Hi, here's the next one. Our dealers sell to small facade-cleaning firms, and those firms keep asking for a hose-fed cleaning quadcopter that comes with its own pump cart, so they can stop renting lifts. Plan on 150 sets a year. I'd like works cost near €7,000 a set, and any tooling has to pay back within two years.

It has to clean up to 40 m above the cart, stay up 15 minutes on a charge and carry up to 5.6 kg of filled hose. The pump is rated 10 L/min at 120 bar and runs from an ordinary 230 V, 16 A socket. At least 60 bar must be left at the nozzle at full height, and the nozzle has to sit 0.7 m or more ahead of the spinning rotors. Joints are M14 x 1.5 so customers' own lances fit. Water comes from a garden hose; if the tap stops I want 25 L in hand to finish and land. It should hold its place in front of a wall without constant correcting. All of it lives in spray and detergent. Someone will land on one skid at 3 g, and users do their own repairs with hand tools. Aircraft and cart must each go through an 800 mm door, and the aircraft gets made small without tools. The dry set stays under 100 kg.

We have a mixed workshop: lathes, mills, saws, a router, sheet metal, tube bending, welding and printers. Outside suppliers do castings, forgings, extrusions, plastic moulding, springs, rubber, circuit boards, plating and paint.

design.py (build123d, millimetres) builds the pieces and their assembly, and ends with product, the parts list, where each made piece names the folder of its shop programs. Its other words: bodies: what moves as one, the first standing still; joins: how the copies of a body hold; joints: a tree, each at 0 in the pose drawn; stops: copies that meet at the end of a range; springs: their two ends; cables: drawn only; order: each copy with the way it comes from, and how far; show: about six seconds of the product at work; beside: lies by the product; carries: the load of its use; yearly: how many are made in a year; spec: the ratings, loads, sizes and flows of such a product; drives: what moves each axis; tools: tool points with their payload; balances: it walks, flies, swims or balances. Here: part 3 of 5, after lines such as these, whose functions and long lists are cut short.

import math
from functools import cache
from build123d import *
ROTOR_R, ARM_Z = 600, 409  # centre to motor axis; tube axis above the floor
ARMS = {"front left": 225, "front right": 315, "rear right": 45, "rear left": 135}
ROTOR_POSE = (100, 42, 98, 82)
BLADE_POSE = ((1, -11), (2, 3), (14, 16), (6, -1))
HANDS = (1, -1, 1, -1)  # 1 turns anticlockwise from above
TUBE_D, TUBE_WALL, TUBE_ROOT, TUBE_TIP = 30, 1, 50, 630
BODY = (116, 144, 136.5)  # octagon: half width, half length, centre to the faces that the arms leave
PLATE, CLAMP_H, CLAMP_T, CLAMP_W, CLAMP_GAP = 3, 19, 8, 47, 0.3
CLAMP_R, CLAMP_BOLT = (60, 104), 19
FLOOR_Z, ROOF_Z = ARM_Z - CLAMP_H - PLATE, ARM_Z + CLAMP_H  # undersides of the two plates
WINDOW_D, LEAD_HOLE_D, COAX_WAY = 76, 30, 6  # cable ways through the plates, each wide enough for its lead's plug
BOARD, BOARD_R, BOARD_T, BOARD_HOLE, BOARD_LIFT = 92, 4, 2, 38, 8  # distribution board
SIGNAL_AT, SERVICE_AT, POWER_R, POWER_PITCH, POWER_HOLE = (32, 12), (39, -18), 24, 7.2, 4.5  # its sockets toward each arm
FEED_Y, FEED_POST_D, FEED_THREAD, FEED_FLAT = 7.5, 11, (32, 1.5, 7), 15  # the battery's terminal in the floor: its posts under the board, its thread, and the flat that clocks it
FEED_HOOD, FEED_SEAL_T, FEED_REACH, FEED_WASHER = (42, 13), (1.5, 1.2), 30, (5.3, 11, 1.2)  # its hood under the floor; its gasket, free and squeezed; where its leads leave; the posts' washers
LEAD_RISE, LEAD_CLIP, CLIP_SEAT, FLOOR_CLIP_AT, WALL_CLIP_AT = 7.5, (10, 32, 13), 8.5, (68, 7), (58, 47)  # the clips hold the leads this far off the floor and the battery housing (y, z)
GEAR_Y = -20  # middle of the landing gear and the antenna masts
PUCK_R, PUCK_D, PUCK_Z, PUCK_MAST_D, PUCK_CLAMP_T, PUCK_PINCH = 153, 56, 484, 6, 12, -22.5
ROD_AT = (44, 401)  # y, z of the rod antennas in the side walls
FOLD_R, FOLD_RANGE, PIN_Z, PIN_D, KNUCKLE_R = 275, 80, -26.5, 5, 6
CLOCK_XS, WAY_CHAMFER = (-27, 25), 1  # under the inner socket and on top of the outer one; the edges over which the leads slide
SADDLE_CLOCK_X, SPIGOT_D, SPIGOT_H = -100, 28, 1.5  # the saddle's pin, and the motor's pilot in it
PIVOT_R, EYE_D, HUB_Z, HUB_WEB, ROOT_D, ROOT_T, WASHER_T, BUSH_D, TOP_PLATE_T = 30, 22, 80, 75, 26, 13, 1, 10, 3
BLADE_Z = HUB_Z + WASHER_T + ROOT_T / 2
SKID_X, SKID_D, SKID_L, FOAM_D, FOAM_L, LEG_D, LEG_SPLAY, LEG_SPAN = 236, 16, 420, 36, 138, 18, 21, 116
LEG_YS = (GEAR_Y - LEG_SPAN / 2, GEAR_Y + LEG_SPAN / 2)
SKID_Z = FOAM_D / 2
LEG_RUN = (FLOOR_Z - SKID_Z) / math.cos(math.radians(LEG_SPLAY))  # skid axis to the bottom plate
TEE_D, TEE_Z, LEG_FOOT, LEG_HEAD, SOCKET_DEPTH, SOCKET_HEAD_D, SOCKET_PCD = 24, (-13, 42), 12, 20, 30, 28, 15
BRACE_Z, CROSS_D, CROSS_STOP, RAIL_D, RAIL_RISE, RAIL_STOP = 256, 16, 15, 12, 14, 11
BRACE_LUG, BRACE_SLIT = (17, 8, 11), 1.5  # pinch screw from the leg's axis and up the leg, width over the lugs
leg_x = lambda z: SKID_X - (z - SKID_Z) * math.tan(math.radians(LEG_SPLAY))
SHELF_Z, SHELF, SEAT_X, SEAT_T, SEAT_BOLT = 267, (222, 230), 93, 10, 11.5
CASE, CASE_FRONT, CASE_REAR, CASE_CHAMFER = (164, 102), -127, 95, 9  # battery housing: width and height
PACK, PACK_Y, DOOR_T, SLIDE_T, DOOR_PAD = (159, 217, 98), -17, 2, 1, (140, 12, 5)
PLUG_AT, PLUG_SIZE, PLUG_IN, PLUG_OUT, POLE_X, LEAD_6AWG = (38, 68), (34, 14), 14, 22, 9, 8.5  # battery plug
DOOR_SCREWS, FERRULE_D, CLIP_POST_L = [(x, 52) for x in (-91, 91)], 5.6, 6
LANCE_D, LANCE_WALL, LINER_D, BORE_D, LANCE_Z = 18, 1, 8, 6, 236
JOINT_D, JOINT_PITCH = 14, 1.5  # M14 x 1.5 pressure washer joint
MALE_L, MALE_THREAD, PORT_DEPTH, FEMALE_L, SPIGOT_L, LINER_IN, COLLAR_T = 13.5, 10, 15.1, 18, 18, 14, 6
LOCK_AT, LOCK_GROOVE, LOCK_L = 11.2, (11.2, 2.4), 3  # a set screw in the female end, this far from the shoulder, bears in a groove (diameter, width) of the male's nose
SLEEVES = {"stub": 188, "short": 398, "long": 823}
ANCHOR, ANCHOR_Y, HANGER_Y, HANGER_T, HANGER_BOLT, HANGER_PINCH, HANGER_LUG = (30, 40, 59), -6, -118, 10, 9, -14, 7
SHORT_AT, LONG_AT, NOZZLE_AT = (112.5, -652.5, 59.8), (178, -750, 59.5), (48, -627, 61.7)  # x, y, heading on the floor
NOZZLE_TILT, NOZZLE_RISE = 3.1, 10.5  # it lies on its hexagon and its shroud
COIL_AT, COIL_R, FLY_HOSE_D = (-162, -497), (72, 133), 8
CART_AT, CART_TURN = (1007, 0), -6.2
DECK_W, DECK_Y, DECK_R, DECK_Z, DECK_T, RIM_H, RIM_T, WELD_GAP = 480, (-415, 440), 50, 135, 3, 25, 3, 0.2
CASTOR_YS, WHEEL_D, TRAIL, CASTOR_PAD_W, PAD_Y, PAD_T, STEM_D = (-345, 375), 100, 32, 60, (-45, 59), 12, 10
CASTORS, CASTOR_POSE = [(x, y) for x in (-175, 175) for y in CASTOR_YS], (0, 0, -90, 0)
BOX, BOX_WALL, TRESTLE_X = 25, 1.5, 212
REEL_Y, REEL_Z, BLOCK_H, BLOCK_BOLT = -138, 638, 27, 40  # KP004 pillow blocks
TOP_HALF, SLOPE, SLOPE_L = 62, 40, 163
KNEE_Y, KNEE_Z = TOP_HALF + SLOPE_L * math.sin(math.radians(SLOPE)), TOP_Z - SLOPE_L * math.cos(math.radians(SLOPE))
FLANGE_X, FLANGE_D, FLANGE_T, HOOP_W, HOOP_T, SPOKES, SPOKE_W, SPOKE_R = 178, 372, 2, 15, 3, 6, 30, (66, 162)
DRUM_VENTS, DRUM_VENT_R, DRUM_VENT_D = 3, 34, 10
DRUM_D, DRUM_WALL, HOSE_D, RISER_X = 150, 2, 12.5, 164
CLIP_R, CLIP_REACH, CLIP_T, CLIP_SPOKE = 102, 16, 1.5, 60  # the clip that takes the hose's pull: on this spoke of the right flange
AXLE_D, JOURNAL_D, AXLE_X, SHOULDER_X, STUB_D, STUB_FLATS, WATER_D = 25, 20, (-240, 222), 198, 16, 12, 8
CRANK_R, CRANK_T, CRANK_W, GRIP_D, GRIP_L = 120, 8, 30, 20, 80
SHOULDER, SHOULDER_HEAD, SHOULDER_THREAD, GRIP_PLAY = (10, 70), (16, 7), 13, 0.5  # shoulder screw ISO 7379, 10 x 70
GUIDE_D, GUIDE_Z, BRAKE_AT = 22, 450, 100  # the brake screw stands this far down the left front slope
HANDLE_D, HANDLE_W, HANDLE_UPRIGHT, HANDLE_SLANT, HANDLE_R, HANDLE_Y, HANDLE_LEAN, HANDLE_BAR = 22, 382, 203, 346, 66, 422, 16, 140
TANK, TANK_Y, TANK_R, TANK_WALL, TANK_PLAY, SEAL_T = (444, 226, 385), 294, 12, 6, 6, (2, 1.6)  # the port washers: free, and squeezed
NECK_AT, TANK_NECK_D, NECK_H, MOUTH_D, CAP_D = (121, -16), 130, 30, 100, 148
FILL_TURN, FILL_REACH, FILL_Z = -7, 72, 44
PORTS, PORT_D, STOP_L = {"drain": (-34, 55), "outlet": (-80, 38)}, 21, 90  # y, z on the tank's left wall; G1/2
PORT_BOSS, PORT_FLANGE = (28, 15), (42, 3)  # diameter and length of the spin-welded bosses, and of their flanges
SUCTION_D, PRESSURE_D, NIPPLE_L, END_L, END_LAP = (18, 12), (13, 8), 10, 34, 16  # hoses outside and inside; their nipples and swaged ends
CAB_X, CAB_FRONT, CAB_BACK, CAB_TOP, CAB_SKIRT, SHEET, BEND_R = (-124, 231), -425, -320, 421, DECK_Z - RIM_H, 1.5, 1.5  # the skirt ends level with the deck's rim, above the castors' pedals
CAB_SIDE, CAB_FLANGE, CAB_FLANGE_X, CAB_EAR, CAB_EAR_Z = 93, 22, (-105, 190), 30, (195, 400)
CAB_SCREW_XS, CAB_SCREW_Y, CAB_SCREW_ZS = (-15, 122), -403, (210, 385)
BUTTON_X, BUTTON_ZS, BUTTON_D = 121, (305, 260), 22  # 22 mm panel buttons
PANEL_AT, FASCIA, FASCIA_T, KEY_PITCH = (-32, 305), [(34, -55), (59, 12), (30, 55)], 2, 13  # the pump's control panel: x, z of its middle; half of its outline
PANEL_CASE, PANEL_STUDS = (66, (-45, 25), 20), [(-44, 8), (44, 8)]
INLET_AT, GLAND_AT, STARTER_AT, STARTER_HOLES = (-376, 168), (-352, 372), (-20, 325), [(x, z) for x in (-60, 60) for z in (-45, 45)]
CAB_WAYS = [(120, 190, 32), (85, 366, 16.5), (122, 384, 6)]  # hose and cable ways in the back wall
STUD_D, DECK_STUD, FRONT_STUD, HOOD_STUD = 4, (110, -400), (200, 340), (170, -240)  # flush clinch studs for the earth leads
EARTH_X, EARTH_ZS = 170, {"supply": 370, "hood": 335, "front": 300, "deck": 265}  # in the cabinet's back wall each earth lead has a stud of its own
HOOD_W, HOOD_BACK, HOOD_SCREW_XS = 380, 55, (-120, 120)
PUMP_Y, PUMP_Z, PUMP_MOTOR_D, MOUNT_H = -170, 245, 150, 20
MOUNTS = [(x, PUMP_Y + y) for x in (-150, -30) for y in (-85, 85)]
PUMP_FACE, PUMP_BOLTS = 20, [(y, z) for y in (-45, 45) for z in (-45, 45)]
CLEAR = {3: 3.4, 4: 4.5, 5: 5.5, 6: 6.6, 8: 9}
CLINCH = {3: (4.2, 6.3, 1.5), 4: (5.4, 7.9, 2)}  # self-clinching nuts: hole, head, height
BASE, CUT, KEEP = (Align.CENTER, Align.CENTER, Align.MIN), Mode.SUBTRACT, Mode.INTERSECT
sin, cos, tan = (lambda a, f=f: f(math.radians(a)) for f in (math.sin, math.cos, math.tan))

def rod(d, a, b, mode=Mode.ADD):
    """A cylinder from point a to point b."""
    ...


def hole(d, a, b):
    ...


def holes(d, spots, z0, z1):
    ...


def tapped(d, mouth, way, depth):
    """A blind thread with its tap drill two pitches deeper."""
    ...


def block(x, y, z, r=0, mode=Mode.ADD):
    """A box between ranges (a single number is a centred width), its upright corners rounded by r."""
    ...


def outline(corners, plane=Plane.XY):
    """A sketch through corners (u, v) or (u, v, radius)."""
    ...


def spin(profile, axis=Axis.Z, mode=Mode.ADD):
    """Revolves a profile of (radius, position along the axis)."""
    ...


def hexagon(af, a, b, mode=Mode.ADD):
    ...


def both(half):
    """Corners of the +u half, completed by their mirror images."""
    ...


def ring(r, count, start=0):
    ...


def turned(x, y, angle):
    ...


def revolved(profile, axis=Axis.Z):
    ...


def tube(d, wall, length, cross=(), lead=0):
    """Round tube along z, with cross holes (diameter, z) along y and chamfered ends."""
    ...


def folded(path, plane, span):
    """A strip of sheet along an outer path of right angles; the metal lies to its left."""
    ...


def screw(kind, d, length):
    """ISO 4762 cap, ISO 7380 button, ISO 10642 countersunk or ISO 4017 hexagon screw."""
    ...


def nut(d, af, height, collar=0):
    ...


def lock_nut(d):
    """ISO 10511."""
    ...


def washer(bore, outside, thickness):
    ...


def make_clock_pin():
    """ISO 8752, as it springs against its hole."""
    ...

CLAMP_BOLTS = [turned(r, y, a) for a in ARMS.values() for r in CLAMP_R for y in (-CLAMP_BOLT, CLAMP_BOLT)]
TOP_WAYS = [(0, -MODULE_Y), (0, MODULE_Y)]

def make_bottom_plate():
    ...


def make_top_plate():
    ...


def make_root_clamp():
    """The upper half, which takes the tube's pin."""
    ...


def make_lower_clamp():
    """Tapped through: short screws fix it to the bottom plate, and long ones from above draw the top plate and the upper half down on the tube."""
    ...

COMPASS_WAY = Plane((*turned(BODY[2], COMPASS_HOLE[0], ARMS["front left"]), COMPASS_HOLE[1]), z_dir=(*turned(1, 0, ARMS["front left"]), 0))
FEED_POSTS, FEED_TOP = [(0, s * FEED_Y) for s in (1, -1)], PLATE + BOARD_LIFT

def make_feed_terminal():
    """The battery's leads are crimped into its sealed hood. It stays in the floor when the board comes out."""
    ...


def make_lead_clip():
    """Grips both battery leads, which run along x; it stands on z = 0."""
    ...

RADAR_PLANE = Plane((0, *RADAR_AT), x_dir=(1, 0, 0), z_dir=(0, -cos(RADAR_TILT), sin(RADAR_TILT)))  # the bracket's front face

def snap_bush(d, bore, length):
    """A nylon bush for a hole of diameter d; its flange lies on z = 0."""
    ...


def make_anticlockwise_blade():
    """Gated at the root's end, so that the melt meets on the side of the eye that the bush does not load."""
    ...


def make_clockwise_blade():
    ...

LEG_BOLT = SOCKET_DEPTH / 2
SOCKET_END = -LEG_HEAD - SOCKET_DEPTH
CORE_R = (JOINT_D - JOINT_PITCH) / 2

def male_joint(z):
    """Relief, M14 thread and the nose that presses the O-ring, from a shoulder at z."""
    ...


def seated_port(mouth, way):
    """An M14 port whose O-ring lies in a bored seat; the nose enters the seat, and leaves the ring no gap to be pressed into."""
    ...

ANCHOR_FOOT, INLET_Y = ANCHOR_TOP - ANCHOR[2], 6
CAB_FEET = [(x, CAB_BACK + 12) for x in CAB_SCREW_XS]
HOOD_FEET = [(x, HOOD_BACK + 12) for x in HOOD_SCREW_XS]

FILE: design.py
CASTOR_TOP, STEM_TOP = DECK_Z - DECK_T - PAD_T, DECK_Z - DECK_T - 1


def make_castor_head():
    return revolved([(0, CASTOR_TOP - 15), (8, CASTOR_TOP - 15), (8, CASTOR_TOP - 8), (24, CASTOR_TOP - 8), (24, CASTOR_TOP - 4), (11, CASTOR_TOP - 4), (11, CASTOR_TOP), (STEM_D / 2, CASTOR_TOP),
                     (STEM_D / 2, STEM_TOP), (0, STEM_TOP)])


def make_castor_fork():
    top, axle = CASTOR_TOP - 8.1, WHEEL_D / 2
    with BuildPart() as p:
        extrude(outline([(-24, top), (26, top), (TRAIL + 14, axle - 12, 10), (TRAIL - 14, axle - 12, 10), (-24, top - 14)], Plane.YZ), 20, both=True)
        block(34.4, 200, (0, top - 7), mode=CUT)
        block(36, (20, 90), (WHEEL_D + 1.5, WHEEL_D + 4.5), 3)  # brake pedal
        rod(10, (-23, TRAIL, axle), (23, TRAIL, axle))
        holes(16.1, [(0, 0)], top - 12, top)
    return p.part


def make_castor_wheel():
    r = WHEEL_D / 2
    return revolved([(5.05, -17), (13, -17), (13, -5), (r - 14, -5), (r - 14, -15), (r - 5, -15), (r, -9), (r, 9), (r - 5, 15), (r - 14, 15), (r - 14, 5), (13, 5), (13, 17), (5.05, 17)], Axis.X)


# ---------------------------------------------------------------- reel; x is its axis
DISC_R, DRUM_L = FLANGE_D / 2 - HOOP_T - WELD_GAP, 2 * FLANGE_X - FLANGE_T
AXLE_LEFT = [(STUB_D / 2 - 0.5, AXLE_X[0] + 0.3), (STUB_D / 2, AXLE_X[0] + 0.8), (STUB_D / 2, AXLE_X[0] + CRANK_T), (JOURNAL_D / 2 - 0.5, AXLE_X[0] + CRANK_T),
             (JOURNAL_D / 2, AXLE_X[0] + CRANK_T + 0.5), (JOURNAL_D / 2, -SHOULDER_X), (AXLE_D / 2, -SHOULDER_X)]
AXLE_RIGHT = [(AXLE_D / 2, SHOULDER_X), (JOURNAL_D / 2, SHOULDER_X), (JOURNAL_D / 2, AXLE_X[1] - 0.5), (JOURNAL_D / 2 - 0.5, AXLE_X[1])]
WATER_END, END_THREAD = RISER_X - 4, 17  # depth of the threads in the ends of the shaft and the guide bar
RISER_THREAD, RISER_HOLE = (10, 1, 7), 21  # M10 x 1 for a taper stem, and its depth; the hole in the drum, which steadies the riser's hexagon


def make_reel_shaft():
    """Bored from the right end to the riser; two flats at the left end carry the crank."""
    with BuildPart() as p:
        spin([(0, AXLE_LEFT[0][1]), *AXLE_LEFT, *AXLE_RIGHT, (0, AXLE_X[1])], Axis.X)
        for s in (-1, 1):
            block((AXLE_X[0], AXLE_X[0] + CRANK_T), tuple(sorted((s * STUB_FLATS / 2, s * STUB_D))), STUB_D, mode=CUT)
        tapped(6, (AXLE_LEFT[0][1], 0, 0), (1, 0, 0), END_THREAD)
        seated_port((AXLE_X[1], 0, 0), (-1, 0, 0))
        hole(WATER_D, (AXLE_X[1], 0, 0), (WATER_END, 0, 0))
        hole(RISER_THREAD[0], (RISER_X, 0, AXLE_D / 2), (RISER_X, 0, AXLE_D / 2 - RISER_THREAD[2]))
        hole(RISER_THREAD[0] - RISER_THREAD[1], (RISER_X, 0, AXLE_D / 2), (RISER_X, 0, 0))
    return p.part


def make_reel_flange():
    with BuildPart() as p:
        with BuildSketch() as windows:
            Circle(SPOKE_R[1])
            Circle(SPOKE_R[0], mode=CUT)
            with PolarLocations(SPOKE_R[1] / 2 + 1, SPOKES):
                Rectangle(SPOKE_R[1] + 2, SPOKE_W, mode=CUT)
            fillet(windows.vertices(), 14)
        with BuildSketch():
            Circle(DISC_R)
            Circle(AXLE_D / 2 + WELD_GAP, mode=CUT)
            with PolarLocations(DRUM_VENT_R, DRUM_VENTS):
                Circle(DRUM_VENT_D / 2, mode=CUT)
        extrude(amount=FLANGE_T / 2, both=True)
        extrude(windows.sketch, FLANGE_T, both=True, mode=CUT)
        holes(CLEAR[5], [turned(CLIP_R + CLIP_REACH, 0, CLIP_SPOKE)], -FLANGE_T, FLANGE_T)
    return p.part


def make_reel_hoop():
    return tube(FLANGE_D, HOOP_T, HOOP_W)


def make_reel_drum():
    with BuildPart() as p:
        add(tube(DRUM_D, DRUM_WALL, DRUM_L))
        hole(RISER_HOLE, (0, 0, DRUM_L / 2 + RISER_X), (-DRUM_D, 0, DRUM_L / 2 + RISER_X))
    return p.part


RISER_TOP, BANJO_D, BANJO_H, BANJO_WASHER, BANJO_L = DRUM_D / 2 + 7, 12, 14, 1.5, 26  # M12 x 1.5 banjo, which is screwed on from outside the drum
BANJO_R, BANJO_TOP, BANJO_TAIL = RISER_TOP + BANJO_WASHER + BANJO_H / 2, RISER_TOP + 2 * BANJO_WASHER + BANJO_H, 40


def make_riser():
    """Its hexagon stands out of the drum."""
    with BuildPart() as p:
        spin([(0, 6.5), (5, 6.5), (5, AXLE_D / 2), (7, AXLE_D / 2), (7, RISER_TOP), (0, RISER_TOP)])
        hexagon(17, (0, 0, RISER_TOP - 20), (0, 0, RISER_TOP))
        holes(BORE_D, [(0, 0)], 0, RISER_TOP)
        holes(BANJO_D, [(0, 0)], RISER_TOP - 12, RISER_TOP)
    return p.part


def ferrule(hose, bore, start, end):
    """Swaged down on the hose, which enters it at end."""
    start, end = Vector(start), Vector(end)
    rod(hose + 3, start, end)
    hole(0.96 * hose, end, end + (start - end).normalized() * END_LAP)
    hole(bore, start, end)


def make_banjo():
    """The inner end of the reel's hose; its tail points along -y."""
    with BuildPart() as p:
        Cylinder(10, BANJO_H)
        rod(11, (0, 0, 0), (0, -16, 0))
        ferrule(HOSE_D, BORE_D, (0, -16, 0), (0, -BANJO_TAIL, 0))
        Cylinder(BANJO_D / 2 + 0.1, BANJO_H, mode=CUT)
        Cylinder(8, BANJO_H - 6, mode=CUT)
        hole(BORE_D, (0, 0, 0), (0, -BANJO_TAIL, 0))
    return p.part


def make_banjo_bolt():
    cross = BANJO_R - BANJO_TOP
    with BuildPart() as p:
        rod(BANJO_D, (0, 0, -BANJO_L), (0, 0, 0))
        hexagon(17, (0, 0, 0), (0, 0, 6))
        holes(7, [(0, 0)], -BANJO_L, cross + 4)
        hole(BORE_D, (0, -BANJO_D, cross), (0, BANJO_D, cross))
    return p.part


CLIP_Z = HOSE_D / 2 + CLIP_T


def make_hose_clip():
    """A P-clip; its screw stands at the origin."""
    with BuildPart() as p:
        block((-CLIP_REACH, 7), 12, (0, CLIP_T))
        rod(2 * CLIP_Z, (-CLIP_REACH, -6, CLIP_Z), (-CLIP_REACH, 6, CLIP_Z))
        hole(0.96 * HOSE_D, (-CLIP_REACH, -6, CLIP_Z), (-CLIP_REACH, 6, CLIP_Z))
        holes(CLEAR[5], [(0, 0)], 0, CLIP_T)
    return p.part


HOSE_TURNS, HOSE_FLAT, END_TURNS = 30, HOSE_D / 2 * cos(15), (120, 225)  # the last two turns leave room for the banjo and the clip: their start from below, and their arc
HOSE_LOOP = [(-5, -84, 30), (-9, -110, -34), (-18, -120, -98), (-36, -32, -118), (-48, 78, -76), (-43, 106, 20), (-27, 72, 92), (12, -14, 112)]  # the last turn hangs loose
HOSE_END, BLUE_GUARD_L, GUARD_LAP = Pos(62, -100, 62) * Rot(0, 0, -46) * Rot(0, 69, 0), 98, 15


def make_blue_hose():
    step, r = (DRUM_L - 0.1 - 2 * HOSE_FLAT) / (HOSE_TURNS - 1), DRUM_D / 2 + HOSE_FLAT
    xs = [(k - (HOSE_TURNS - 1) / 2) * step for k in range(HOSE_TURNS)]
    end, beyond = HOSE_END.position, (HOSE_END * Pos(GUARD_LAP, 0, 0)).position
    wound = lambda x, radius, angle: (x, *turned(0, -radius, angle))
    start, clip, tangent = (RISER_X, BANJO_TAIL, -BANJO_R), wound(DRUM_L / 2 - CLIP_Z, CLIP_R, CLIP_SPOKE), (0, *turned(1, 0, CLIP_SPOKE))
    with BuildPart() as p:
        for row, angle, arc in ((xs, *END_TURNS), (xs[:-2], sum(END_TURNS), 360 - END_TURNS[1])):
            with BuildSketch(Plane((0, 0, 0), x_dir=(0, 0, 1), z_dir=(0, 1, 0)), mode=Mode.PRIVATE) as turns:
                with Locations(*[(r, x) for x in row], *[(r + 10, x + step / 2) for x in row[14:-1]]):
                    RegularPolygon(HOSE_D / 2, 12, rotation=15)
            revolve(Face(turns.sketch.face().outer_wire()).rotate(Axis.X, angle + 180), Axis.X, arc)
        with BuildLine() as loop:
            Spline(*HOSE_LOOP, end, tangents=((0, -0.45, -1), beyond - end))
            Line(end, beyond)
        with BuildLine() as lead:
            Line((RISER_X, BANJO_TAIL - END_LAP, -BANJO_R), start)
            Spline(start, clip, tangents=((0, 1, 0), tangent))
            Spline(clip, wound(xs[-2] + step / 2, r + 6, END_TURNS[0] + 5), tangents=(tangent, (0, *turned(1, 0, END_TURNS[0] + 12))))
        for path in (loop.wire(), lead.wire()):
            with BuildSketch(Plane(path @ 0, z_dir=path % 0)) as section:
                Circle(HOSE_D / 2)
            sweep(section.sketch, path)
    return p.part


def make_pillow_block():
    with BuildPart() as p:
        block(20, 100, (-BLOCK_H, -BLOCK_H + 9), 3)
        extrude(outline(both([(29, -BLOCK_H + 5), (24, 0)]), Plane.YZ), 7, both=True)
        rod(52, (-7.5, 0, 0), (7.5, 0, 0))
        hole(28.1, (-10, 0, 0), (10, 0, 0))
        holes(10, [(0, -BLOCK_BOLT), (0, BLOCK_BOLT)], -BLOCK_H, 0)
    return p.part


RING_SCREW_X, RING_R = -11, 14


def make_pillow_ring():
    with BuildPart() as p:
        spin([(JOURNAL_D / 2, SHOULDER_X - TRESTLE_X), (RING_R, SHOULDER_X - TRESTLE_X), (RING_R, 8), (JOURNAL_D / 2, 8)], Axis.X)
        holes(4, [(RING_SCREW_X, 0)], 0, RING_R)
    return p.part


def make_set_screw():
    with BuildPart() as p:
        spin([(0, 0), (1.25, 0), (2, 0.75), (2, 4), (0, 4)])
        hexagon(2, (0, 0, 2), (0, 0, 4), CUT)
    return p.part


def make_crank():
    with BuildPart() as p:
        with BuildSketch():
            with Locations((CRANK_R / 2, 0)):
                SlotCenterToCenter(CRANK_R, CRANK_W)
        extrude(amount=CRANK_T)
        with BuildSketch():
            Circle(STUB_D / 2 + 0.1)
            Rectangle(2 * STUB_D, STUB_FLATS + 0.2, mode=KEEP)
        extrude(amount=CRANK_T, mode=CUT)
        holes(8, [(CRANK_R, 0)], 0, CRANK_T)
    return p.part


GRIP_PROFILE = [(GRIP_D / 2 - 2.5, 0), (GRIP_D / 2 - 1.5, 1), (GRIP_D / 2, GRIP_L - 20), (GRIP_D / 2, GRIP_L - 0.5), (GRIP_D / 2 - 0.5, GRIP_L)]
GRIP_SEAT, GRIP_HOLE, GRIP_HEAD = SHOULDER[1] - GRIP_PLAY, (SHOULDER[0] + 0.2) / 2, (SHOULDER_HEAD[0] + 0.5) / 2
GRIP_BORE = [(GRIP_HEAD, GRIP_L), (GRIP_HEAD, GRIP_SEAT), (GRIP_HOLE, GRIP_SEAT), (GRIP_HOLE, 0)]


def make_crank_grip():
    return revolved(GRIP_PROFILE + GRIP_BORE)


def make_grip_bolt():
    (d, length), (head, h) = SHOULDER, SHOULDER_HEAD
    with BuildPart() as p:
        spin([(0, -SHOULDER_THREAD), (4, -SHOULDER_THREAD), (4, 0), (d / 2, 0), (d / 2, length), (head / 2, length), (head / 2, length + h), (0, length + h)])
        hexagon(5, (0, 0, length + h - 4), (0, 0, length + h), CUT)
    return p.part


GUIDE_L = 2 * TRESTLE_X - BOX - 0.2


def make_guide_bar():
    r, l = GUIDE_D / 2, GUIDE_L / 2
    with BuildPart() as p:
        spin([(0, -l), (r - 1, -l), (r, 1 - l), (r, l - 1), (r - 1, l), (0, l)], Axis.X)
        for s in (-1, 1):
            tapped(8, (s * l, 0, 0), (-s, 0, 0), END_THREAD)
    return p.part


BRAKE_L = TRESTLE_X + BOX / 2 + 1.5 - FLANGE_X - FLANGE_T / 2


def make_brake_screw():
    """A spring plunger with a wing head; its nylon pin rubs on the flange, and the head seats before the spring is solid."""
    with BuildPart() as p:
        spin([(0, 0), (3, 0), (3, 3), (4, 3), (4, BRAKE_L), (7, BRAKE_L), (6, BRAKE_L + 9), (0, BRAKE_L + 9)])
        extrude(outline(both([(6, BRAKE_L + 1), (17, BRAKE_L + 8, 4), (13, BRAKE_L + 17, 4), (4, BRAKE_L + 8)]), Plane.XZ), 1.5, both=True)
    return p.part


SWIVEL_AF, SWIVEL_HEX, SWIVEL_INLET = 19, 10, (-10, -29)  # its stem's hexagon; y and z of its nipple's root


def make_swivel_stem():
    """Its hexagon stands clear of the pillow block, for a spanner."""
    neck = -SWIVEL_HEX
    with BuildPart() as p:
        spin([(0, neck - 13), (5, neck - 13), (5, neck - 9), (7.5, neck - 9), (7.5, neck - 4), (5, neck - 4), (5, 0), *male_joint(0), (0, MALE_L)])
        hexagon(SWIVEL_AF, (0, 0, neck), (0, 0, 0))
        holes(BORE_D, [(0, 0)], neck - 13, MALE_L)
    return p.part


def make_swivel_body():
    """Only its hose keeps it from turning, so that it floats on the stem."""
    neck, (y, z) = -SWIVEL_HEX, SWIVEL_INLET
    with BuildPart() as p:
        hexagon(SWIVEL_AF, (0, 0, neck - 0.2), (0, 0, neck - 11))
        rod(17, (0, 0, neck - 11), (0, 0, z - 8))
        rod(JOINT_D, (0, 0, z), (0, y - NIPPLE_L, z))
        holes(10.1, [(0, 0)], neck, neck - 13.2)
        holes(15.1, [(0, 0)], neck - 3.95, neck - 9.05)  # thrust race
        holes(BORE_D, [(0, 0)], neck, z - 3)
        hole(BORE_D, (0, 0, z), (0, y - NIPPLE_L, z))
    return p.part


# ---------------------------------------------------------------- tank; origin in the middle of its floor
NECK_TOP = TANK[2] + NECK_H
NECK_LEAD, NECK_RIDGE, THREAD_START, CAP_SKIRT, CAP_PLAY = 8, 2.5, -19, 23, 0.3  # the moulded thread


def neck_thread(origin, play, mode):
    """One turn of the neck's coarse thread, from a height on its axis."""
    r = TANK_NECK_D / 2
    section = outline([(r - 1, -2.3 - play), (r + NECK_RIDGE + play, -0.8 - play), (r + NECK_RIDGE + play, 0.8 + play), (r - 1, 2.3 + play)], Plane.XZ)
    with BuildLine(mode=Mode.PRIVATE) as helix:
        Helix(NECK_LEAD, NECK_LEAD, r)
    add(sweep(section, helix.wire(), is_frenet=True, mode=Mode.PRIVATE).moved(Pos(origin) * Rot(0, 0, 90)), mode=mode)


@cache
def tank_skin(inset):
    w, l, h = TANK
    with BuildPart() as p:
        block(w - 2 * inset, l - 2 * inset, (inset, h - inset))
        fillet(p.edges(), TANK_R - inset)
        with Locations((*NECK_AT, h - 2 * TANK_R)):
            Cylinder(TANK_NECK_D / 2 - inset, NECK_H + 2 * TANK_R - inset, align=BASE)
        fillet(p.edges().filter_by(GeomType.CIRCLE).filter_by(lambda e: abs(e.radius - TANK_NECK_D / 2 + inset) < 0.01).group_by(Axis.Z)[0], 4 + inset)
        fillet(p.edges().group_by(Axis.Z)[-1], 7 - inset)
        if not inset:
            neck_thread((*NECK_AT, NECK_TOP + THREAD_START), 0, Mode.ADD)
    return p.part


def make_tank():
    with BuildPart() as p:
        add(tank_skin(0))
        add(tank_skin(TANK_WALL), mode=CUT)
        holes(MOUTH_D, [NECK_AT], TANK[2], NECK_TOP)
        for y, z in PORTS.values():
            hole(PORT_BOSS[0], (-TANK[0] / 2, y, z), (-TANK[0] / 2 + 2 * TANK_WALL, y, z))
    return p.part


def make_tank_boss():
    """Spun into the wall from outside until it welds; the wall lies from x = 0 on."""
    (d, length), (flange, t) = PORT_BOSS, PORT_FLANGE
    return revolved([(PORT_D / 2, -t), (flange / 2, -t), (flange / 2, 0), (d / 2, 0), (d / 2, length - 1), (d / 2 - 1, length), (PORT_D / 2, length)], Axis.X)


def make_tank_cap():
    """Its origin lies on the neck's top."""
    r, bore = CAP_D / 2, TANK_NECK_D / 2 + CAP_PLAY
    with BuildPart() as p:
        spin([(10.5, 0), (bore, 0), (bore, -CAP_SKIRT), (r - 2, -CAP_SKIRT), (r - 2, 8, 4), (r - 20, 8), (r - 23, 4), (r - 38, 4), (r - 40, 6), (10.5, 6)])
        for x, y in ring(r - 2.5, 8, 8):
            rod(6, (x, y, -CAP_SKIRT), (x, y, 4))
        for turn in (-1, 0):
            neck_thread((0, 0, THREAD_START + turn * NECK_LEAD), CAP_PLAY / 2, CUT)
    return p.part


def elbow(d, bore, corners):
    """A pipe fitting through a list of points, with a ball at each corner."""
    for size, mode in ((d, Mode.ADD), (bore, CUT)):
        for a, b in zip(corners, corners[1:]):
            rod(size, a, b, mode)
        with Locations(*corners[1:-1]):
            Sphere(size / 2 + 0.5, mode=mode)


def make_fill_elbow():
    with BuildPart() as p:
        rod(PORT_D, (0, 0, -14), (0, 0, 6))
        rod(30, (0, 0, 6), (0, 0, 10))
        elbow(24, 13, [(0, 0, 6), (0, 0, FILL_Z), (0, FILL_REACH, FILL_Z)])
        holes(13, [(0, 0)], -14, 10)
    return p.part


def make_fill_coupling():
    return revolved([(6.5, 0), (13.5, 0), (13.5, 12), (12, 13), (13.5, 14), (13.5, 36), (11, 38), (11, 42), (12.5, 43), (12.5, 54, 3), (6.5, 54)], Axis.X)


def make_float_valve():
    return revolved([(10.5, 0), (19, 0), (19, -30), (24, -34), (24, -72, 6), (5, -72), (5, -15), (10.5, -15)])


def bulkhead():
    """A G1/2 stem through the tank's wall, which lies from x = 0 on."""
    rod(PORT_D, (0, 0, 0), (18, 0, 0))
    hexagon(32, (0, 0, 0), (-8, 0, 0))


VALVE_X = -50


def make_drain_valve():
    with BuildPart() as p:
        bulkhead()
        rod(27, (-8, 0, 0), (-86, 0, 0))
        rod(30, (VALVE_X, 0, -15), (VALVE_X, 0, 20))
        for y, z in ring(13, 8, 22.5):  # grip ribs on both sockets
            for x0, x1 in ((-8, -28), (-70, -86)):
                rod(4, (x0, y, z), (x1, y, z))
        hole(12, (-86, 0, 0), (18, 0, 0))
        holes(20.1, [(VALVE_X, 0)], 0, 20)
        with Locations((VALVE_X, 0, 0)):
            Sphere(12.05, mode=CUT)
    return p.part


def make_drain_lever():
    with BuildPart() as p:
        Sphere(12)
        rod(20, (0, 0, 0), (0, 0, 21))
        block(20, (-10, 50), (21, 29), 5)
        hole(12, (0, -13, 0), (0, 13, 0))
    return p.part


OUTLET_END, UNION_END, UNION_STEM = (-52, -96), (-126, 26), 25  # roots of the hoses' nipples
OUTLET_NIPPLE, STRAINER, OUTLET_NECK_D, OUTLET_FLANGE = (-8, -20), (18, 50), 17, (20, 2.5)  # x of the outlet's nipple and of its strainer; neck and flange of the elbow
OUTLET_FACE = OUTLET_NIPPLE[1] - SEAL_T[1]


def make_tank_outlet():
    """A straight nipple with a slotted strainer, so that it screws in and out beside the drain valve."""
    x0, x1 = STRAINER
    with BuildPart() as p:
        bulkhead()
        rod(PORT_D, *[(x, 0, 0) for x in OUTLET_NIPPLE])
        rod(17, (x0, 0, 0), (x1, 0, 0))
        hole(13, (OUTLET_NIPPLE[1], 0, 0), (x1 - 2, 0, 0))
        for x in range(x0 + 3, x1 - 3, 3):
            block((x, x + 1), 10, 20, mode=CUT)
    return p.part


def make_outlet_elbow():
    """It is aimed at the hose, and then its swivel nut draws its flange onto the washer."""
    (x, y), (flange, t) = OUTLET_END, OUTLET_FLANGE
    with BuildPart() as p:
        rod(flange, (OUTLET_FACE, 0, 0), (OUTLET_FACE - t, 0, 0))
        rod(OUTLET_NECK_D, (OUTLET_FACE, 0, 0), (x, 0, 0))
        hexagon(32, (x, y + 30, 0), (x, y, 0))
        elbow(PORT_D, 13, [(x + 16, 0, 0), (x, 0, 0), (x, y - NIPPLE_L, 0)])
        hole(13, (OUTLET_FACE, 0, 0), (x, 0, 0))
    return p.part


def make_outlet_nut():
    mouth, floor = OUTLET_NIPPLE[1] + NIPPLE_L, OUTLET_FACE - OUTLET_FLANGE[1]
    with BuildPart() as p:
        hexagon(27, (mouth, 0, 0), (floor - 3, 0, 0))
        hole(PORT_D, (mouth, 0, 0), (floor, 0, 0))
        hole(OUTLET_NECK_D + 0.3, (floor, 0, 0), (floor - 3, 0, 0))
    return p.part


def make_inlet_union():
    """PPR union and elbow on a G1/2 stem through the cabinet's wall, which lies from x = 0 on."""
    x, y = UNION_END
    with BuildPart() as p:
        rod(PORT_D, (0, 0, 0), (UNION_STEM, 0, 0))
        for d, x0, x1 in ((25, 0, -16), (28, -16, -42), (36, -42, -64), (40, -64, -84), (29, -84, -100), (29, -103, -116)):  # sockets, the union and its nut
            rod(d, (x0, 0, 0), (x1, 0, 0))
        for d, r, x0, x1 in ((7, 19, -65, -83), (3, 12.2, -2, -14)):  # grip ribs
            for v, z in ring(r, 8, 22.5):
                rod(d, (x0, v, z), (x1, v, z))
        rod(31, (x, y - 12, 0), (x, y, 0))
        rod(PORT_D, (x, y, 0), (x, y + NIPPLE_L, 0))
        elbow(27, 14, [(-60, 0, 0), (x, 0, 0), (x, y, 0)])
        hole(14, (UNION_STEM, 0, 0), (-70, 0, 0))
        hole(14, (x, y, 0), (x, y + NIPPLE_L, 0))
    return p.part


# ---------------------------------------------------------------- cabinet and hood, in the cart's frame
CAB_WALL_X = (CAB_X[0] + SHEET, CAB_X[1] - SHEET)  # outer faces of the body's sides
CAB_WALL_Z = (DECK_Z + 2 * (SHEET + BEND_R), CAB_TOP - SHEET - 2 * (SHEET + BEND_R))
CAB_EAR_SCREWS = [(x, z) for x in CAB_X for z in CAB_SCREW_ZS]
BACK_HOLES = CAB_WAYS + [(STARTER_AT[0] + x, STARTER_AT[1] + z, CLEAR[4]) for x, z in STARTER_HOLES] + [(EARTH_X, z, STUD_D) for z in EARTH_ZS.values()]
LEFT_HOLES = [(*INLET_AT, PORT_D + 0.5), (*GLAND_AT, 16.5)]


def make_cabinet():
    x0, x1 = CAB_WALL_X
    front, top = CAB_BACK - CAB_SIDE, CAB_TOP - SHEET
    with BuildPart() as p:
        folded([(x1, front), (x1, CAB_BACK), (x0, CAB_BACK), (x0, front)], Plane.XY, CAB_WALL_Z)
        folded([(CAB_BACK + CAB_FLANGE, top), (CAB_BACK - SHEET, top), (CAB_BACK - SHEET, DECK_Z), (CAB_BACK + CAB_FLANGE, DECK_Z)], Plane.YZ, CAB_FLANGE_X)
        for x, z, d in BACK_HOLES:
            hole(d, (x, CAB_BACK, z), (x, CAB_BACK - SHEET, z))
        for y, z, d in LEFT_HOLES:
            hole(d, (x0, y, z), (x0 + SHEET, y, z))
        for z in CAB_SCREW_ZS:
            hole(CLINCH[4][0], (x0, CAB_SCREW_Y, z), (x1, CAB_SCREW_Y, z))
        holes(CLEAR[4], CAB_FEET, DECK_Z, DECK_Z + SHEET)
        holes(CLINCH[4][0], CAB_FEET, top - SHEET, top)
    return p.part


DOOR_X = (CAB_X[0] + SHEET + BEND_R, CAB_X[1] - SHEET - BEND_R)
ROOF_GAP, BUTTON_HOLE = 0.5, BUTTON_D + 0.3
PANEL_WINDOW = [(PANEL_AT[0] + x, PANEL_AT[1] + z, 3) for x, z in both([(PANEL_CASE[0] / 2 + 0.5, PANEL_CASE[1][0] - 0.5), (PANEL_CASE[0] / 2 + 0.5, PANEL_CASE[1][1] + 0.5)])]
FRONT_HOLES = [(*FRONT_STUD, STUD_D), *[(BUTTON_X, z, BUTTON_HOLE) for z in BUTTON_ZS], *[(PANEL_AT[0] + x, PANEL_AT[1] + z, CLEAR[4]) for x, z in PANEL_STUDS]]


def make_cabinet_front():
    x0, x1 = CAB_X
    with BuildPart() as p:
        folded([(CAB_BACK - ROOF_GAP, CAB_TOP), (CAB_FRONT, CAB_TOP), (CAB_FRONT, CAB_SKIRT)], Plane.YZ, DOOR_X)
        folded([(x0, CAB_FRONT + CAB_EAR), (x0, CAB_FRONT), (x1, CAB_FRONT), (x1, CAB_FRONT + CAB_EAR)], Plane.XY, CAB_EAR_Z)
        for x, z, d in FRONT_HOLES:
            hole(d, (x, CAB_FRONT, z), (x, CAB_FRONT + SHEET, z))
        extrude(outline(PANEL_WINDOW, Plane.XZ.offset(-CAB_FRONT)), -SHEET, mode=CUT)
        for z in CAB_SCREW_ZS:
            hole(CLEAR[4], (x0, CAB_SCREW_Y, z), (x1, CAB_SCREW_Y, z))
    return p.part


def make_pump_hood():
    with BuildPart() as p:
        folded([(HOOD_BACK + CAB_FLANGE, DECK_Z + SHEET), (HOOD_BACK, DECK_Z + SHEET), (HOOD_BACK, CAB_TOP), (CAB_BACK, CAB_TOP)], Plane.YZ, (-HOOD_W / 2, HOOD_W / 2))
        holes(CLEAR[4], HOOD_FEET, DECK_Z, DECK_Z + SHEET)
        holes(CLEAR[4], CAB_FEET, CAB_TOP - SHEET, CAB_TOP)
        holes(STUD_D, [HOOD_STUD], CAB_TOP - SHEET, CAB_TOP)
    return p.part


def make_control_panel():
    """A six-sided fascia with a keypad, a display and a lamp's window; the cabinet's front lies under z = 0."""
    width, height, depth = PANEL_CASE
    with BuildPart() as p:
        extrude(outline(both([(x, y, 2) for x, y in FASCIA])), FASCIA_T)
        block(width, height, (-depth, 0), 3)
        block(width, (-45, 13), (FASCIA_T, FASCIA_T + 0.6), 2)
        block(30, (-18, 7), (FASCIA_T - 0.6, FASCIA_T + 1), 1, CUT)
        block(15, (36, 42), (FASCIA_T - 0.6, FASCIA_T), 2.9, CUT)
        for k in (-1.5, -0.5, 0.5, 1.5):
            block((k * KEY_PITCH - 4.5, k * KEY_PITCH + 4.5), (-38, -30), (FASCIA_T, FASCIA_T + 1.4), 2)
        for x, y in PANEL_STUDS:
            rod(4, (x, y, 0), (x, y, -10))
    return p.part


def make_tie_mount():
    with BuildPart() as p:
        block(20, 20, (0, 1.5), 1)
        block(10, 10, (1.5, 4), 1)
        block(10, 4.5, (1.5, 3), mode=CUT)
    return p.part


def make_button_body():
    return revolved([(0, -32), (9, -32), (9, -14), (BUTTON_D / 2, -14), (BUTTON_D / 2, 0), (13, 0), (12, 2), (8, 2), (8, -4), (0, -4)])


def make_button_cap():
    return revolved([(0, -4), (8, -4), (8, 2), (0, 2.6)])


def make_starter_box():
    """Its back lies on y = 0."""
    with BuildPart() as p:
        extrude(outline(both([(75, -60, 8), (75, 60, 8)]), Plane.XZ), 72)
        chamfer(p.edges().group_by(Axis.Y)[0], 3)
        for x, z in STARTER_HOLES:
            hole(4, (x, 0, z), (x, -9, z))
    return p.part


def make_gland():
    with BuildPart() as p:
        spin([(4.5, -8), (8, -8), (8, 0), (7.6, 0), (7.6, 5.5), (10.6, 5.5), (10.6, 19), (7.6, 25), (4.5, 25)])
        hexagon(19, (0, 0, 0), (0, 0, 3.5))
        holes(9, [(0, 0)], -8, 25)
    return p.part


def make_whip_antenna():
    return revolved([(0, 0), (11, 0), (11, 3), (3, 9), (2.5, 20), (1, 22), (1, 80), (0, 80)])

def make_mains_plug():
    with BuildPart() as p:
        block((14, 44), 40, (-16, 16), 6)
        rod(14, (0, 0, 0), (14, 0, 0))
        for y, z in ((-9.5, -4), (9.5, -4), (0, 9)):
            block((44, 62), (y - 0.9, y + 0.9), (z - 4, z + 4))
    return p.part


def make_foot_filter():
    return revolved([(0, 0), (10, 0, 3), (10, 18), (4, 24), (4, 44), (10, 50), (10, 64), (4, 72), (0, 72)], Axis.X)


# ---------------------------------------------------------------- pump set; origin on its axis at x = 0 of the cart
COWL_X = (-272, -208)
FOOT_Z = DECK_Z + MOUNT_H - PUMP_Z


def make_pump_motor():
    r = PUMP_MOTOR_D / 2
    with BuildPart() as p:
        rod(2 * r - 16, (COWL_X[1], 0, 0), (PUMP_FACE - 12, 0, 0))
        with BuildSketch(Plane.YZ.offset(COWL_X[1] + 10)):  # cooling fins
            with PolarLocations(r - 5, 24):
                Rectangle(10, 3)
        extrude(amount=PUMP_FACE - 34 - COWL_X[1])
        rod(2 * r, (PUMP_FACE - 12, 0, 0), (PUMP_FACE, 0, 0))
        for x in sorted({x for x, _ in MOUNTS}):
            extrude(outline(both([(100, FOOT_Z), (100, FOOT_Z + 8), (68, FOOT_Z + 8), (50, -40)]), Plane.YZ.offset(x)), 18, both=True)
        block((-110, -10), 84, (r - 15, r + 42), 6)  # terminal and capacitor box
        holes(7, [(x, y - PUMP_Y) for x, y in MOUNTS], FOOT_Z, FOOT_Z + 9)
        hole(72.6, (-170, 0, 0), (-30, 0, 0))
        hole(24.1, (COWL_X[1], 0, 0), (PUMP_FACE, 0, 0))
        for y, z in PUMP_BOLTS:
            hole(8, (PUMP_FACE, y, z), (PUMP_FACE - 14, y, z))
    return p.part


def make_motor_cowl():
    r = PUMP_MOTOR_D / 2 - 3
    return revolved([(r - 6, COWL_X[1]), (r, COWL_X[1]), (r, COWL_X[0] + 14), (r - 2, COWL_X[0] + 14), (r - 2, COWL_X[1] - 2), (r - 6, COWL_X[1] - 2)], Axis.X)


def make_motor_grille():
    r = PUMP_MOTOR_D / 2
    with BuildPart() as p:
        spin([(0, COWL_X[0]), (r - 1, COWL_X[0], 5), (r - 1, COWL_X[0] + 14), (r - 5, COWL_X[0] + 14), (r - 5, COWL_X[0] + 2), (0, COWL_X[0] + 2)], Axis.X)
        with BuildSketch(Plane.YZ.offset(COWL_X[0])):
            for v in range(-54, 55, 12):
                with Locations(turned(0, v, 45)):
                    SlotOverall(2 * math.sqrt(63 ** 2 - v ** 2), 6, rotation=45)
        extrude(amount=2, mode=CUT)
    return p.part


def make_motor_rotor():
    """Cage rotor with its fan, and the keyed shaft that enters the pump."""
    with BuildPart() as p:
        spin([(0, -245), (12, -245), (12, -169.8), (36, -169.8), (36, -30.2), (12, -30.2), (12, PUMP_FACE + 45), (0, PUMP_FACE + 45)], Axis.X)
        with BuildSketch(Plane.YZ.offset(-245)):
            with PolarLocations(35, 7):
                Rectangle(50, 2)
        extrude(amount=28)
        block((PUMP_FACE + 5, PUMP_FACE + 45), 8, (0, 15))
    return p.part


PLUNGER_XS, HEAD_Y, HEAD_BOLTS = (70, 100, 130), (75, 125), [(x, z) for x in (56, 144) for z in (-24, 24)]


def make_pump_case():
    with BuildPart() as p:
        extrude(outline(both([(58, -58, 12), (58, 58, 12)]), Plane.YZ.offset(PUMP_FACE)), 8)
        rod(76, (PUMP_FACE, 0, 0), (50, 0, 0))
        extrude(outline([(-48, -46, 30), (75, -34), (75, 34), (-48, 46, 30)], Plane.YZ.offset(48)), 104)
        rod(22, (100, 0, 30), (100, 0, 58))  # oil filler
        hole(40.1, (PUMP_FACE, 0, 0), (146.1, 0, 0))
        hole(52.1, (53.9, 0, 0), (68.1, 0, 0))  # main bearing
        for x, z in HEAD_BOLTS:
            hole(6, (x, HEAD_Y[0], z), (x, HEAD_Y[0] - 14, z))
        for y, z in PUMP_BOLTS:
            hole(CLEAR[8], (PUMP_FACE, y, z), (PUMP_FACE + 8, y, z))
    return p.part


def make_pump_crank():
    with BuildPart() as p:
        rod(40, (PUMP_FACE + 1, 0, 0), (146, 0, 0))
        for x, angle in zip(PLUNGER_XS, (0, 120, 240)):
            hole(41, (x + 2, 0, 0), (x + 14, 0, 0))
            rod(26, (x + 2, *turned(6, 0, angle)), (x + 14, *turned(6, 0, angle)))
        rod(52, (54, 0, 0), (68, 0, 0))
        hole(24, (PUMP_FACE, 0, 0), (PUMP_FACE + 46, 0, 0))
        block((PUMP_FACE, PUMP_FACE + 46), 8, (0, 15.2), mode=CUT)
    return p.part


PUMP_INLET, PUMP_OUTLET = (172, 80, -18), (206, 100, 32)  # roots of the hoses' nipples


def make_pump_head():
    """Brass manifold with six valve caps, the unloader, and elbows with nipples. Detergent is drawn in at the inlet, whatever the nozzle's pressure."""
    (x0, y0, z0), (x1, y1, z1) = PUMP_INLET, PUMP_OUTLET
    with BuildPart() as p:
        block((48, 152), HEAD_Y, 68, 2)
        for x in PLUNGER_XS:
            hexagon(22, (x, y1, 34), (x, y1, 41))
            hexagon(22, (x, HEAD_Y[1], 0), (x, HEAD_Y[1] + 7, 0))
        rod(28, (170, y1, 16), (170, y1, 62))
        rod(38, (170, y1, 62), (170, y1, 92))
        rod(PORT_D, PUMP_INLET, (x0, y0 - NIPPLE_L, z0))
        rod(JOINT_D, PUMP_OUTLET, (x1, y1, z1 + NIPPLE_L))
        rod(14, (x0, y1, z0), (x0, y1 + 26, z0))  # dosing valve, and its barb
        rod(7, (x0, y1 + 26, z0), (x0, y1 + 42, z0))
        elbow(24, 14, [(150, y1, z0), (x0, y1, z0), PUMP_INLET])
        elbow(20, 8, [(150, y1, 16), (x1, y1, 16), PUMP_OUTLET])
        hole(14, PUMP_INLET, (x0, y0 - NIPPLE_L, z0))
        hole(8, PUMP_OUTLET, (x1, y1, z1 + NIPPLE_L))
        hole(3, (x0, y1, z0), (x0, y1 + 42, z0))
        for x, z in HEAD_BOLTS:
            hole(CLEAR[6], (x, HEAD_Y[0], z), (x, HEAD_Y[1], z))
    return p.part


def make_rubber_mount():
    return revolved([(0, -11), (3, -11), (3, 0), (15, 0), (15, MOUNT_H), (3, MOUNT_H), (3, MOUNT_H + 17), (0, MOUNT_H + 17)])


# ---------------------------------------------------------------- hoses, in the cart's frame
PORT_X = -TANK[0] / 2 - PORT_FLANGE[1] - SEAL_T[1]
# the nipples that each hose joins (root, direction), and the points between them
HOSES = {"suction": (((PORT_X + OUTLET_END[0], TANK_Y + PORTS["outlet"][0] + OUTLET_END[1], DECK_Z + PORTS["outlet"][1]), (0, -1, 0)),
                     ((CAB_WALL_X[0] + UNION_END[0], INLET_AT[0] + UNION_END[1], INLET_AT[1]), (0, 1, 0)), [(-310, -12, 175), (-345, -120, 178), (-327, -199, 175), (-278, -256, 170)]),
         "feed": (((CAB_WALL_X[0] + UNION_STEM - NIPPLE_L, *INLET_AT), (1, 0, 0)),
                  ((PUMP_INLET[0], PUMP_Y + PUMP_INLET[1], PUMP_Z + PUMP_INLET[2]), (0, -1, 0)), [(30, -384, 176), (94, -366, 186), (CAB_WAYS[0][0], CAB_BACK, CAB_WAYS[0][1]), (150, -230, 208)]),
         "pressure": (((PUMP_OUTLET[0], PUMP_Y + PUMP_OUTLET[1], PUMP_Z + PUMP_OUTLET[2]), (0, 0, 1)),
                      ((AXLE_X[1] - SWIVEL_INLET[1], REEL_Y, REEL_Z + SWIVEL_INLET[0]), (0, 0, -1)), [(214, -88, 400), (236, -124, 515)])}


def swaged_end(thread_d, af, hose, bore):
    """A swivel nut with its captive seal, and the ferrule."""
    with BuildPart() as p:
        hexagon(af, (0, 0, 0), (0, 0, NIPPLE_L + 3))
        ferrule(hose, bore, (0, 0, NIPPLE_L + 3), (0, 0, END_L))
        holes(thread_d, [(0, 0)], 0, NIPPLE_L)
        holes(bore, [(0, 0)], 0, END_L)
    return p.part


def make_hose(name, d, bore):
    *nipples, points = HOSES[name]
    (a, out), (b, back) = ((Vector(root) + Vector(to) * END_L, Vector(to)) for root, to in nipples)
    with BuildPart() as p:
        with BuildLine() as path:
            Line(a - out * END_LAP, a)
            Spline(a, *points, b, tangents=(out, -back))
            Line(b, b - back * END_LAP)
        with BuildSketch(Plane(a - out * END_LAP, z_dir=out)):
            Circle(d / 2)
            Circle(bore / 2, mode=CUT)
        sweep(path=path.wire())
    return p.part


# ---------------------------------------------------------------- places
UP, DOWN, ALONG_X, ALONG_Y, FLIP, HALF_TURN = (0, 0, 1), (0, 0, -1), Rot(0, 90, 0), Rot(-90, 0, 0), Rot(180, 0, 0), Rot(0, 0, 180)
SIDES = {1: Rot(0, 0, 0), -1: HALF_TURN}


def facing(point, z_dir, x_dir=None):
    return Location(Plane(point, x_dir=x_dir, z_dir=z_dir))


def spot(place, *point):
    return [round(v, 3) for v in (place * Pos(*point)).position]


def way(place, *direction):
    return [round(v, 5) for v in (place * Pos(*direction)).position - place.position]


WORLD = Location()
ARM = [Pos(0, 0, ARM_Z) * Rot(0, 0, a) for a in ARMS.values()]
FOLD = [arm * Pos(FOLD_R, 0, 0) for arm in ARM]
MOTOR = [arm * Pos(ROTOR_R, 0, 0) for arm in ARM]
ROTOR = [motor * Rot(0, 0, pose - a) for motor, pose, a in zip(MOTOR, ROTOR_POSE, ARMS.values())]
PIVOT = [[rotor * Rot(0, 0, 180 * j) * Pos(PIVOT_R, 0, 0) * Rot(0, 0, off) for j, off in enumerate(offs)] for rotor, offs in zip(ROTOR, BLADE_POSE)]
PIVOTS_ALL = [pivot for pair in PIVOT for pivot in pair]
LEG = [Pos(s * SKID_X, y, SKID_Z) * SIDES[s] * Rot(0, -LEG_SPLAY, 0) for s in SIDES for y in LEG_YS]
LEG_BOLTS = [leg * Pos(0, 0, z) for leg in LEG for z in (LEG_FOOT + LEG_BOLT, LEG_RUN + SOCKET_END + LEG_BOLT)]
SKID_END = [Pos(s * SKID_X, GEAR_Y + e * SKID_L / 2, SKID_Z) * Rot(-90 * e, 0, 0) for s in SIDES for e in (-1, 1)]
MAST = [Pos(0, GEAR_Y, FLOOR_Z) * SIDES[s] for s in SIDES]
ROD = [Pos(s * BODY[0], *ROD_AT) * SIDES[s] for s in SIDES]
ROD_WAYS = ((1, -0.1, 0), (0.32, -0.92, -0.27))
CLOCKS = [Pos(r, 0, 0) * turn * Pos(0, 0, TUBE_D / 2 - TUBE_WALL)
          for r, turn in ((CLAMP_R[0], WORLD), (FOLD_R + CLOCK_XS[0], FLIP), (FOLD_R + CLOCK_XS[1], WORLD), (ROTOR_R + SADDLE_CLOCK_X, WORLD))]
BOARD_TOP = FLOOR_Z + PLATE + BOARD_LIFT + BOARD_T
POWER = [arm * Pos(POWER_R, 0, BOARD_TOP - ARM_Z) for arm in ARM]
COMPASS_SEAL = Pos(0, 0, ARM_Z) * Location(COMPASS_WAY)
BRACE_LUGS = [leg * Pos(0, BRACE_LUG[0] * side, (BRACE_Z - SKID_Z) / cos(LEG_SPLAY) + BRACE_LUG[1]) for leg, side in zip(LEG, (-1, 1, 1, -1))]
PUCK = ARM[0] * Pos(PUCK_R, 0, 0)
RADAR_FACE = Location(RADAR_PLANE)
BAY = Pos(0, 0, SHELF_Z + PLATE)
PLUG = BAY * Pos(PLUG_AT[0], PACK_Y + PACK[1] / 2, PLUG_AT[1])
FLOOR_CLIP, WALL_CLIP = Pos(*FLOOR_CLIP_AT, FLOOR_Z) * FLIP, BAY * facing((CASE[0] / 2, *WALL_CLIP_AT), (1, 0, 0), (0, 1, 0))
DOOR_LOCKS = [BAY * facing((x, CASE_REAR + DOOR_T, z), (0, 1, 0)) for x, z in DOOR_SCREWS]
ANCHOR_AT = Pos(0, ANCHOR_Y, LANCE_Z)
INLET = ANCHOR_AT * Pos(0, INLET_Y, ANCHOR_FOOT)
STUB = facing((0, ANCHOR_Y - ANCHOR[1] / 2 - COLLAR_T, LANCE_Z), (0, -1, 0))
lying = lambda at, z: Pos(at[0], at[1], z) * Rot(0, 0, at[2])
SHORT, LONG = (lying(at, LANCE_D / 2) * ALONG_X for at in (SHORT_AT, LONG_AT))
NOZZLE = lying(NOZZLE_AT, NOZZLE_RISE) * Rot(0, -NOZZLE_TILT, 0) * ALONG_X
LANCES = {"stub": STUB, "short": SHORT, "long": LONG}
tip = lambda name: LANCES[name] * Pos(0, 0, SLEEVES[name])
LANCE_LOCKS = [end * facing((0, CORE_R + LOCK_L, FEMALE_L - LOCK_AT), (0, 1, 0)) for end in (tip("short"), LONG * FLIP)]
COIL = Pos(*COIL_AT, 0)
TIE_ANGLES, GUARD_L = (47, 222), 69
TAILS = [lying((-251, -363, 44), 8.5), lying((-33, -583, 41), 6.5)]

CART = Pos(*CART_AT, 0) * Rot(0, 0, CART_TURN)
REEL = CART * Pos(0, REEL_Y, REEL_Z)
TRESTLE = [CART * Pos(s * TRESTLE_X, REEL_Y, 0) for s in (-1, 1)]
HALVES = [trestle * SIDES[s] for trestle in TRESTLE for s in SIDES]  # left front, left rear, right front, right rear
SLOPES = [half * facing((0, -KNEE_Y, KNEE_Z), (0, sin(SLOPE), cos(SLOPE)), (0, cos(SLOPE), -sin(SLOPE))) for half in HALVES]
BLOCKS = [REEL * SIDES[s] * Pos(TRESTLE_X, 0, 0) for s in (-1, 1)]
BRAKE = SLOPES[0] * facing((0, 0, SLOPE_L - BRAKE_AT), (0, 1, 0))  # z points out of the cart
RISER = REEL * FLIP * Pos(RISER_X, 0, 0)  # z points down
CLIP = REEL * Rot(CLIP_SPOKE, 0, 0) * facing((DRUM_L / 2, 0, -CLIP_R - CLIP_REACH), (-1, 0, 0), DOWN)
CRANK = REEL * facing((AXLE_X[0] + CRANK_T, 0, 0), (-1, 0, 0), (0, 0, -1))
GRIP = CRANK * Pos(CRANK_R, 0, CRANK_T)
SWIVEL = REEL * facing((AXLE_X[1], 0, 0), (-1, 0, 0), (0, -1, 0))
CASTOR = [CART * Pos(x, y, 0) * Rot(0, 0, pose) for (x, y), pose in zip(CASTORS, CASTOR_POSE)]
HANDLE = CART * Pos(0, HANDLE_Y, DECK_Z - DECK_T)  # its feet stand on the rear castor pads
TANK_AT = CART * Pos(0, TANK_Y, DECK_Z)
CAP = TANK_AT * Pos(*NECK_AT, NECK_TOP)
DRAIN, OUTLET = (TANK_AT * Pos(PORT_X, y, z) for y, z in PORTS.values())
NIPPLES = {name: [CART * facing(*nipple) for nipple in ends[:2]] for name, ends in HOSES.items()}
UNION = CART * Pos(CAB_WALL_X[0], *INLET_AT)
MOTOR_WAY, AERIAL_WAY = (CART * facing((x, CAB_BACK, z), (0, 1, 0)) for x, z, d in CAB_WAYS[1:])
GLANDS = [CART * facing((CAB_WALL_X[0], *GLAND_AT), (-1, 0, 0)), MOTOR_WAY]
BUTTON = [CART * facing((BUTTON_X, CAB_FRONT, z), (0, -1, 0)) for z in BUTTON_ZS]
PANEL = CART * facing((PANEL_AT[0], CAB_FRONT, PANEL_AT[1]), (0, -1, 0), (1, 0, 0))
STARTER = CART * Pos(STARTER_AT[0], CAB_BACK - SHEET, STARTER_AT[1])
EARTH = CART * facing((EARTH_X, CAB_BACK - SHEET, EARTH_ZS["supply"]), (0, -1, 0), (-1, 0, 0))  # x is the way that a stud's lead leaves
EARTH_PINS = [CART * Pos(*DECK_STUD, DECK_Z), CART * facing((FRONT_STUD[0], CAB_FRONT + SHEET, FRONT_STUD[1]), (0, 1, 0), DOWN), CART * facing((*HOOD_STUD, CAB_TOP - SHEET), DOWN, (0, -1, 0)),
              *[CART * facing((EARTH_X, CAB_BACK - SHEET, EARTH_ZS[name]), (0, -1, 0), (1, 0, 0)) for name in ("deck", "front")], CART * facing((EARTH_X, CAB_BACK, EARTH_ZS["hood"]), (0, 1, 0), UP)]
EARTHS = [EARTH, *EARTH_PINS]
EARS = [CART * facing((x, CAB_SCREW_Y, z), (math.copysign(1, x), 0, 0)) for x, z in CAB_EAR_SCREWS]
PUMP = CART * Pos(0, PUMP_Y, PUMP_Z)
WHIP = SLOPES[2] * facing((0, -BOX / 2, 100), (0, -1, 0))
FILTER = CART * lying((34, -128, -82), CAB_TOP + 10)
BLUE_END = REEL * HOSE_END
MAINS_PLUG = CART * lying((-160, -340, 90), DECK_Z + 16)
SEAL_Z = (MALE_L + PORT_DEPTH) / 2  # an O-ring lies this deep in its port


def copies(places, piece):
    return [place * piece for place in places]


def spots(points, z, turn=WORLD):
    return [Pos(x, y, z) * turn for x, y in points]


def each(frames, places):
    return [frame * place for frame in frames for place in places]


if __name__ == "__main__":
    blades = {1: make_anticlockwise_blade(), -1: make_clockwise_blade()}
    blade_places = lambda hand: [pivot * Pos(0, 0, BLADE_Z) for pair, h in zip(PIVOT, HANDS) if h == hand for pivot in pair]
    brace_places = lambda ys: [Pos(s * leg_x(BRACE_Z), y, BRACE_Z) * SIDES[s] for s, y in zip(SIDES, ys)]
    assembly = Compound(children=[
        Pos(0, 0, FLOOR_Z) * make_bottom_plate(),  # Bottom plate-1
        Pos(0, 0, ROOF_Z) * make_top_plate(),  # Top plate-1
        *copies([arm * Pos(r, 0, 0) * FLIP for arm in ARM for r in CLAMP_R], make_root_clamp()),  # Root clamp
        *copies([arm * Pos(r, 0, 0) for arm in ARM for r in CLAMP_R], make_lower_clamp()),  # Lower clamp
        *copies(spots(CLAMP_BOLTS, ROOF_Z + PLATE), screw("cap", 3, 30)),  # Clamp screw
        *copies(spots(CLAMP_BOLTS, FLOOR_Z, FLIP), screw("button", 3, 12)),  # Lower clamp screw
        *copies(each(ARM, CLOCKS), make_clock_pin()),  # Clock pin
        *copies(spots(TOP_WAYS, ROOF_Z + PLATE), snap_bush(LEAD_HOLE_D, LEAD_HOLE_D - 2, PLATE)),  # Plate bush
        Pos(0, 0, ROOF_Z + PLATE) * snap_bush(WINDOW_D, WINDOW_D - 2, PLATE),  # Window bush-1
        Pos(0, 0, FLOOR_Z) * make_feed_terminal(),  # Feed terminal-1
        Pos(0, 0, FLOOR_Z - FEED_SEAL_T[1]) * washer(FEED_THREAD[0], FEED_HOOD[0], FEED_SEAL_T[0]),  # Feed seal-1
        Pos(0, 0, FLOOR_Z + PLATE) * nut(FEED_THREAD[0], 36, FEED_THREAD[2] - PLATE),  # Feed nut-1
        *copies(spots(FEED_POSTS, BOARD_TOP), washer(*FEED_WASHER)),  # Feed washer
        *copies(spots(FEED_POSTS, BOARD_TOP + FEED_WASHER[2]), screw("cap", 5, 12)),  # Feed screw
        *copies([FLOOR_CLIP, WALL_CLIP], make_lead_clip()),  # Lead clip
        FLOOR_CLIP * Pos(0, 0, CLIP_SEAT) * screw("button", 3, 16),  # Floor clip screw-1
        Pos(*FLOOR_CLIP_AT, FLOOR_Z + PLATE) * lock_nut(3),  # Floor clip nut-1
        WALL_CLIP * Pos(0, 0, -SHEET) * washer(3, CLINCH[3][0], CLIP_POST_L),  # Clip post-1
        WALL_CLIP * Pos(0, 0, CLIP_SEAT) * screw("button", 3, 8),  # Wall clip screw-1
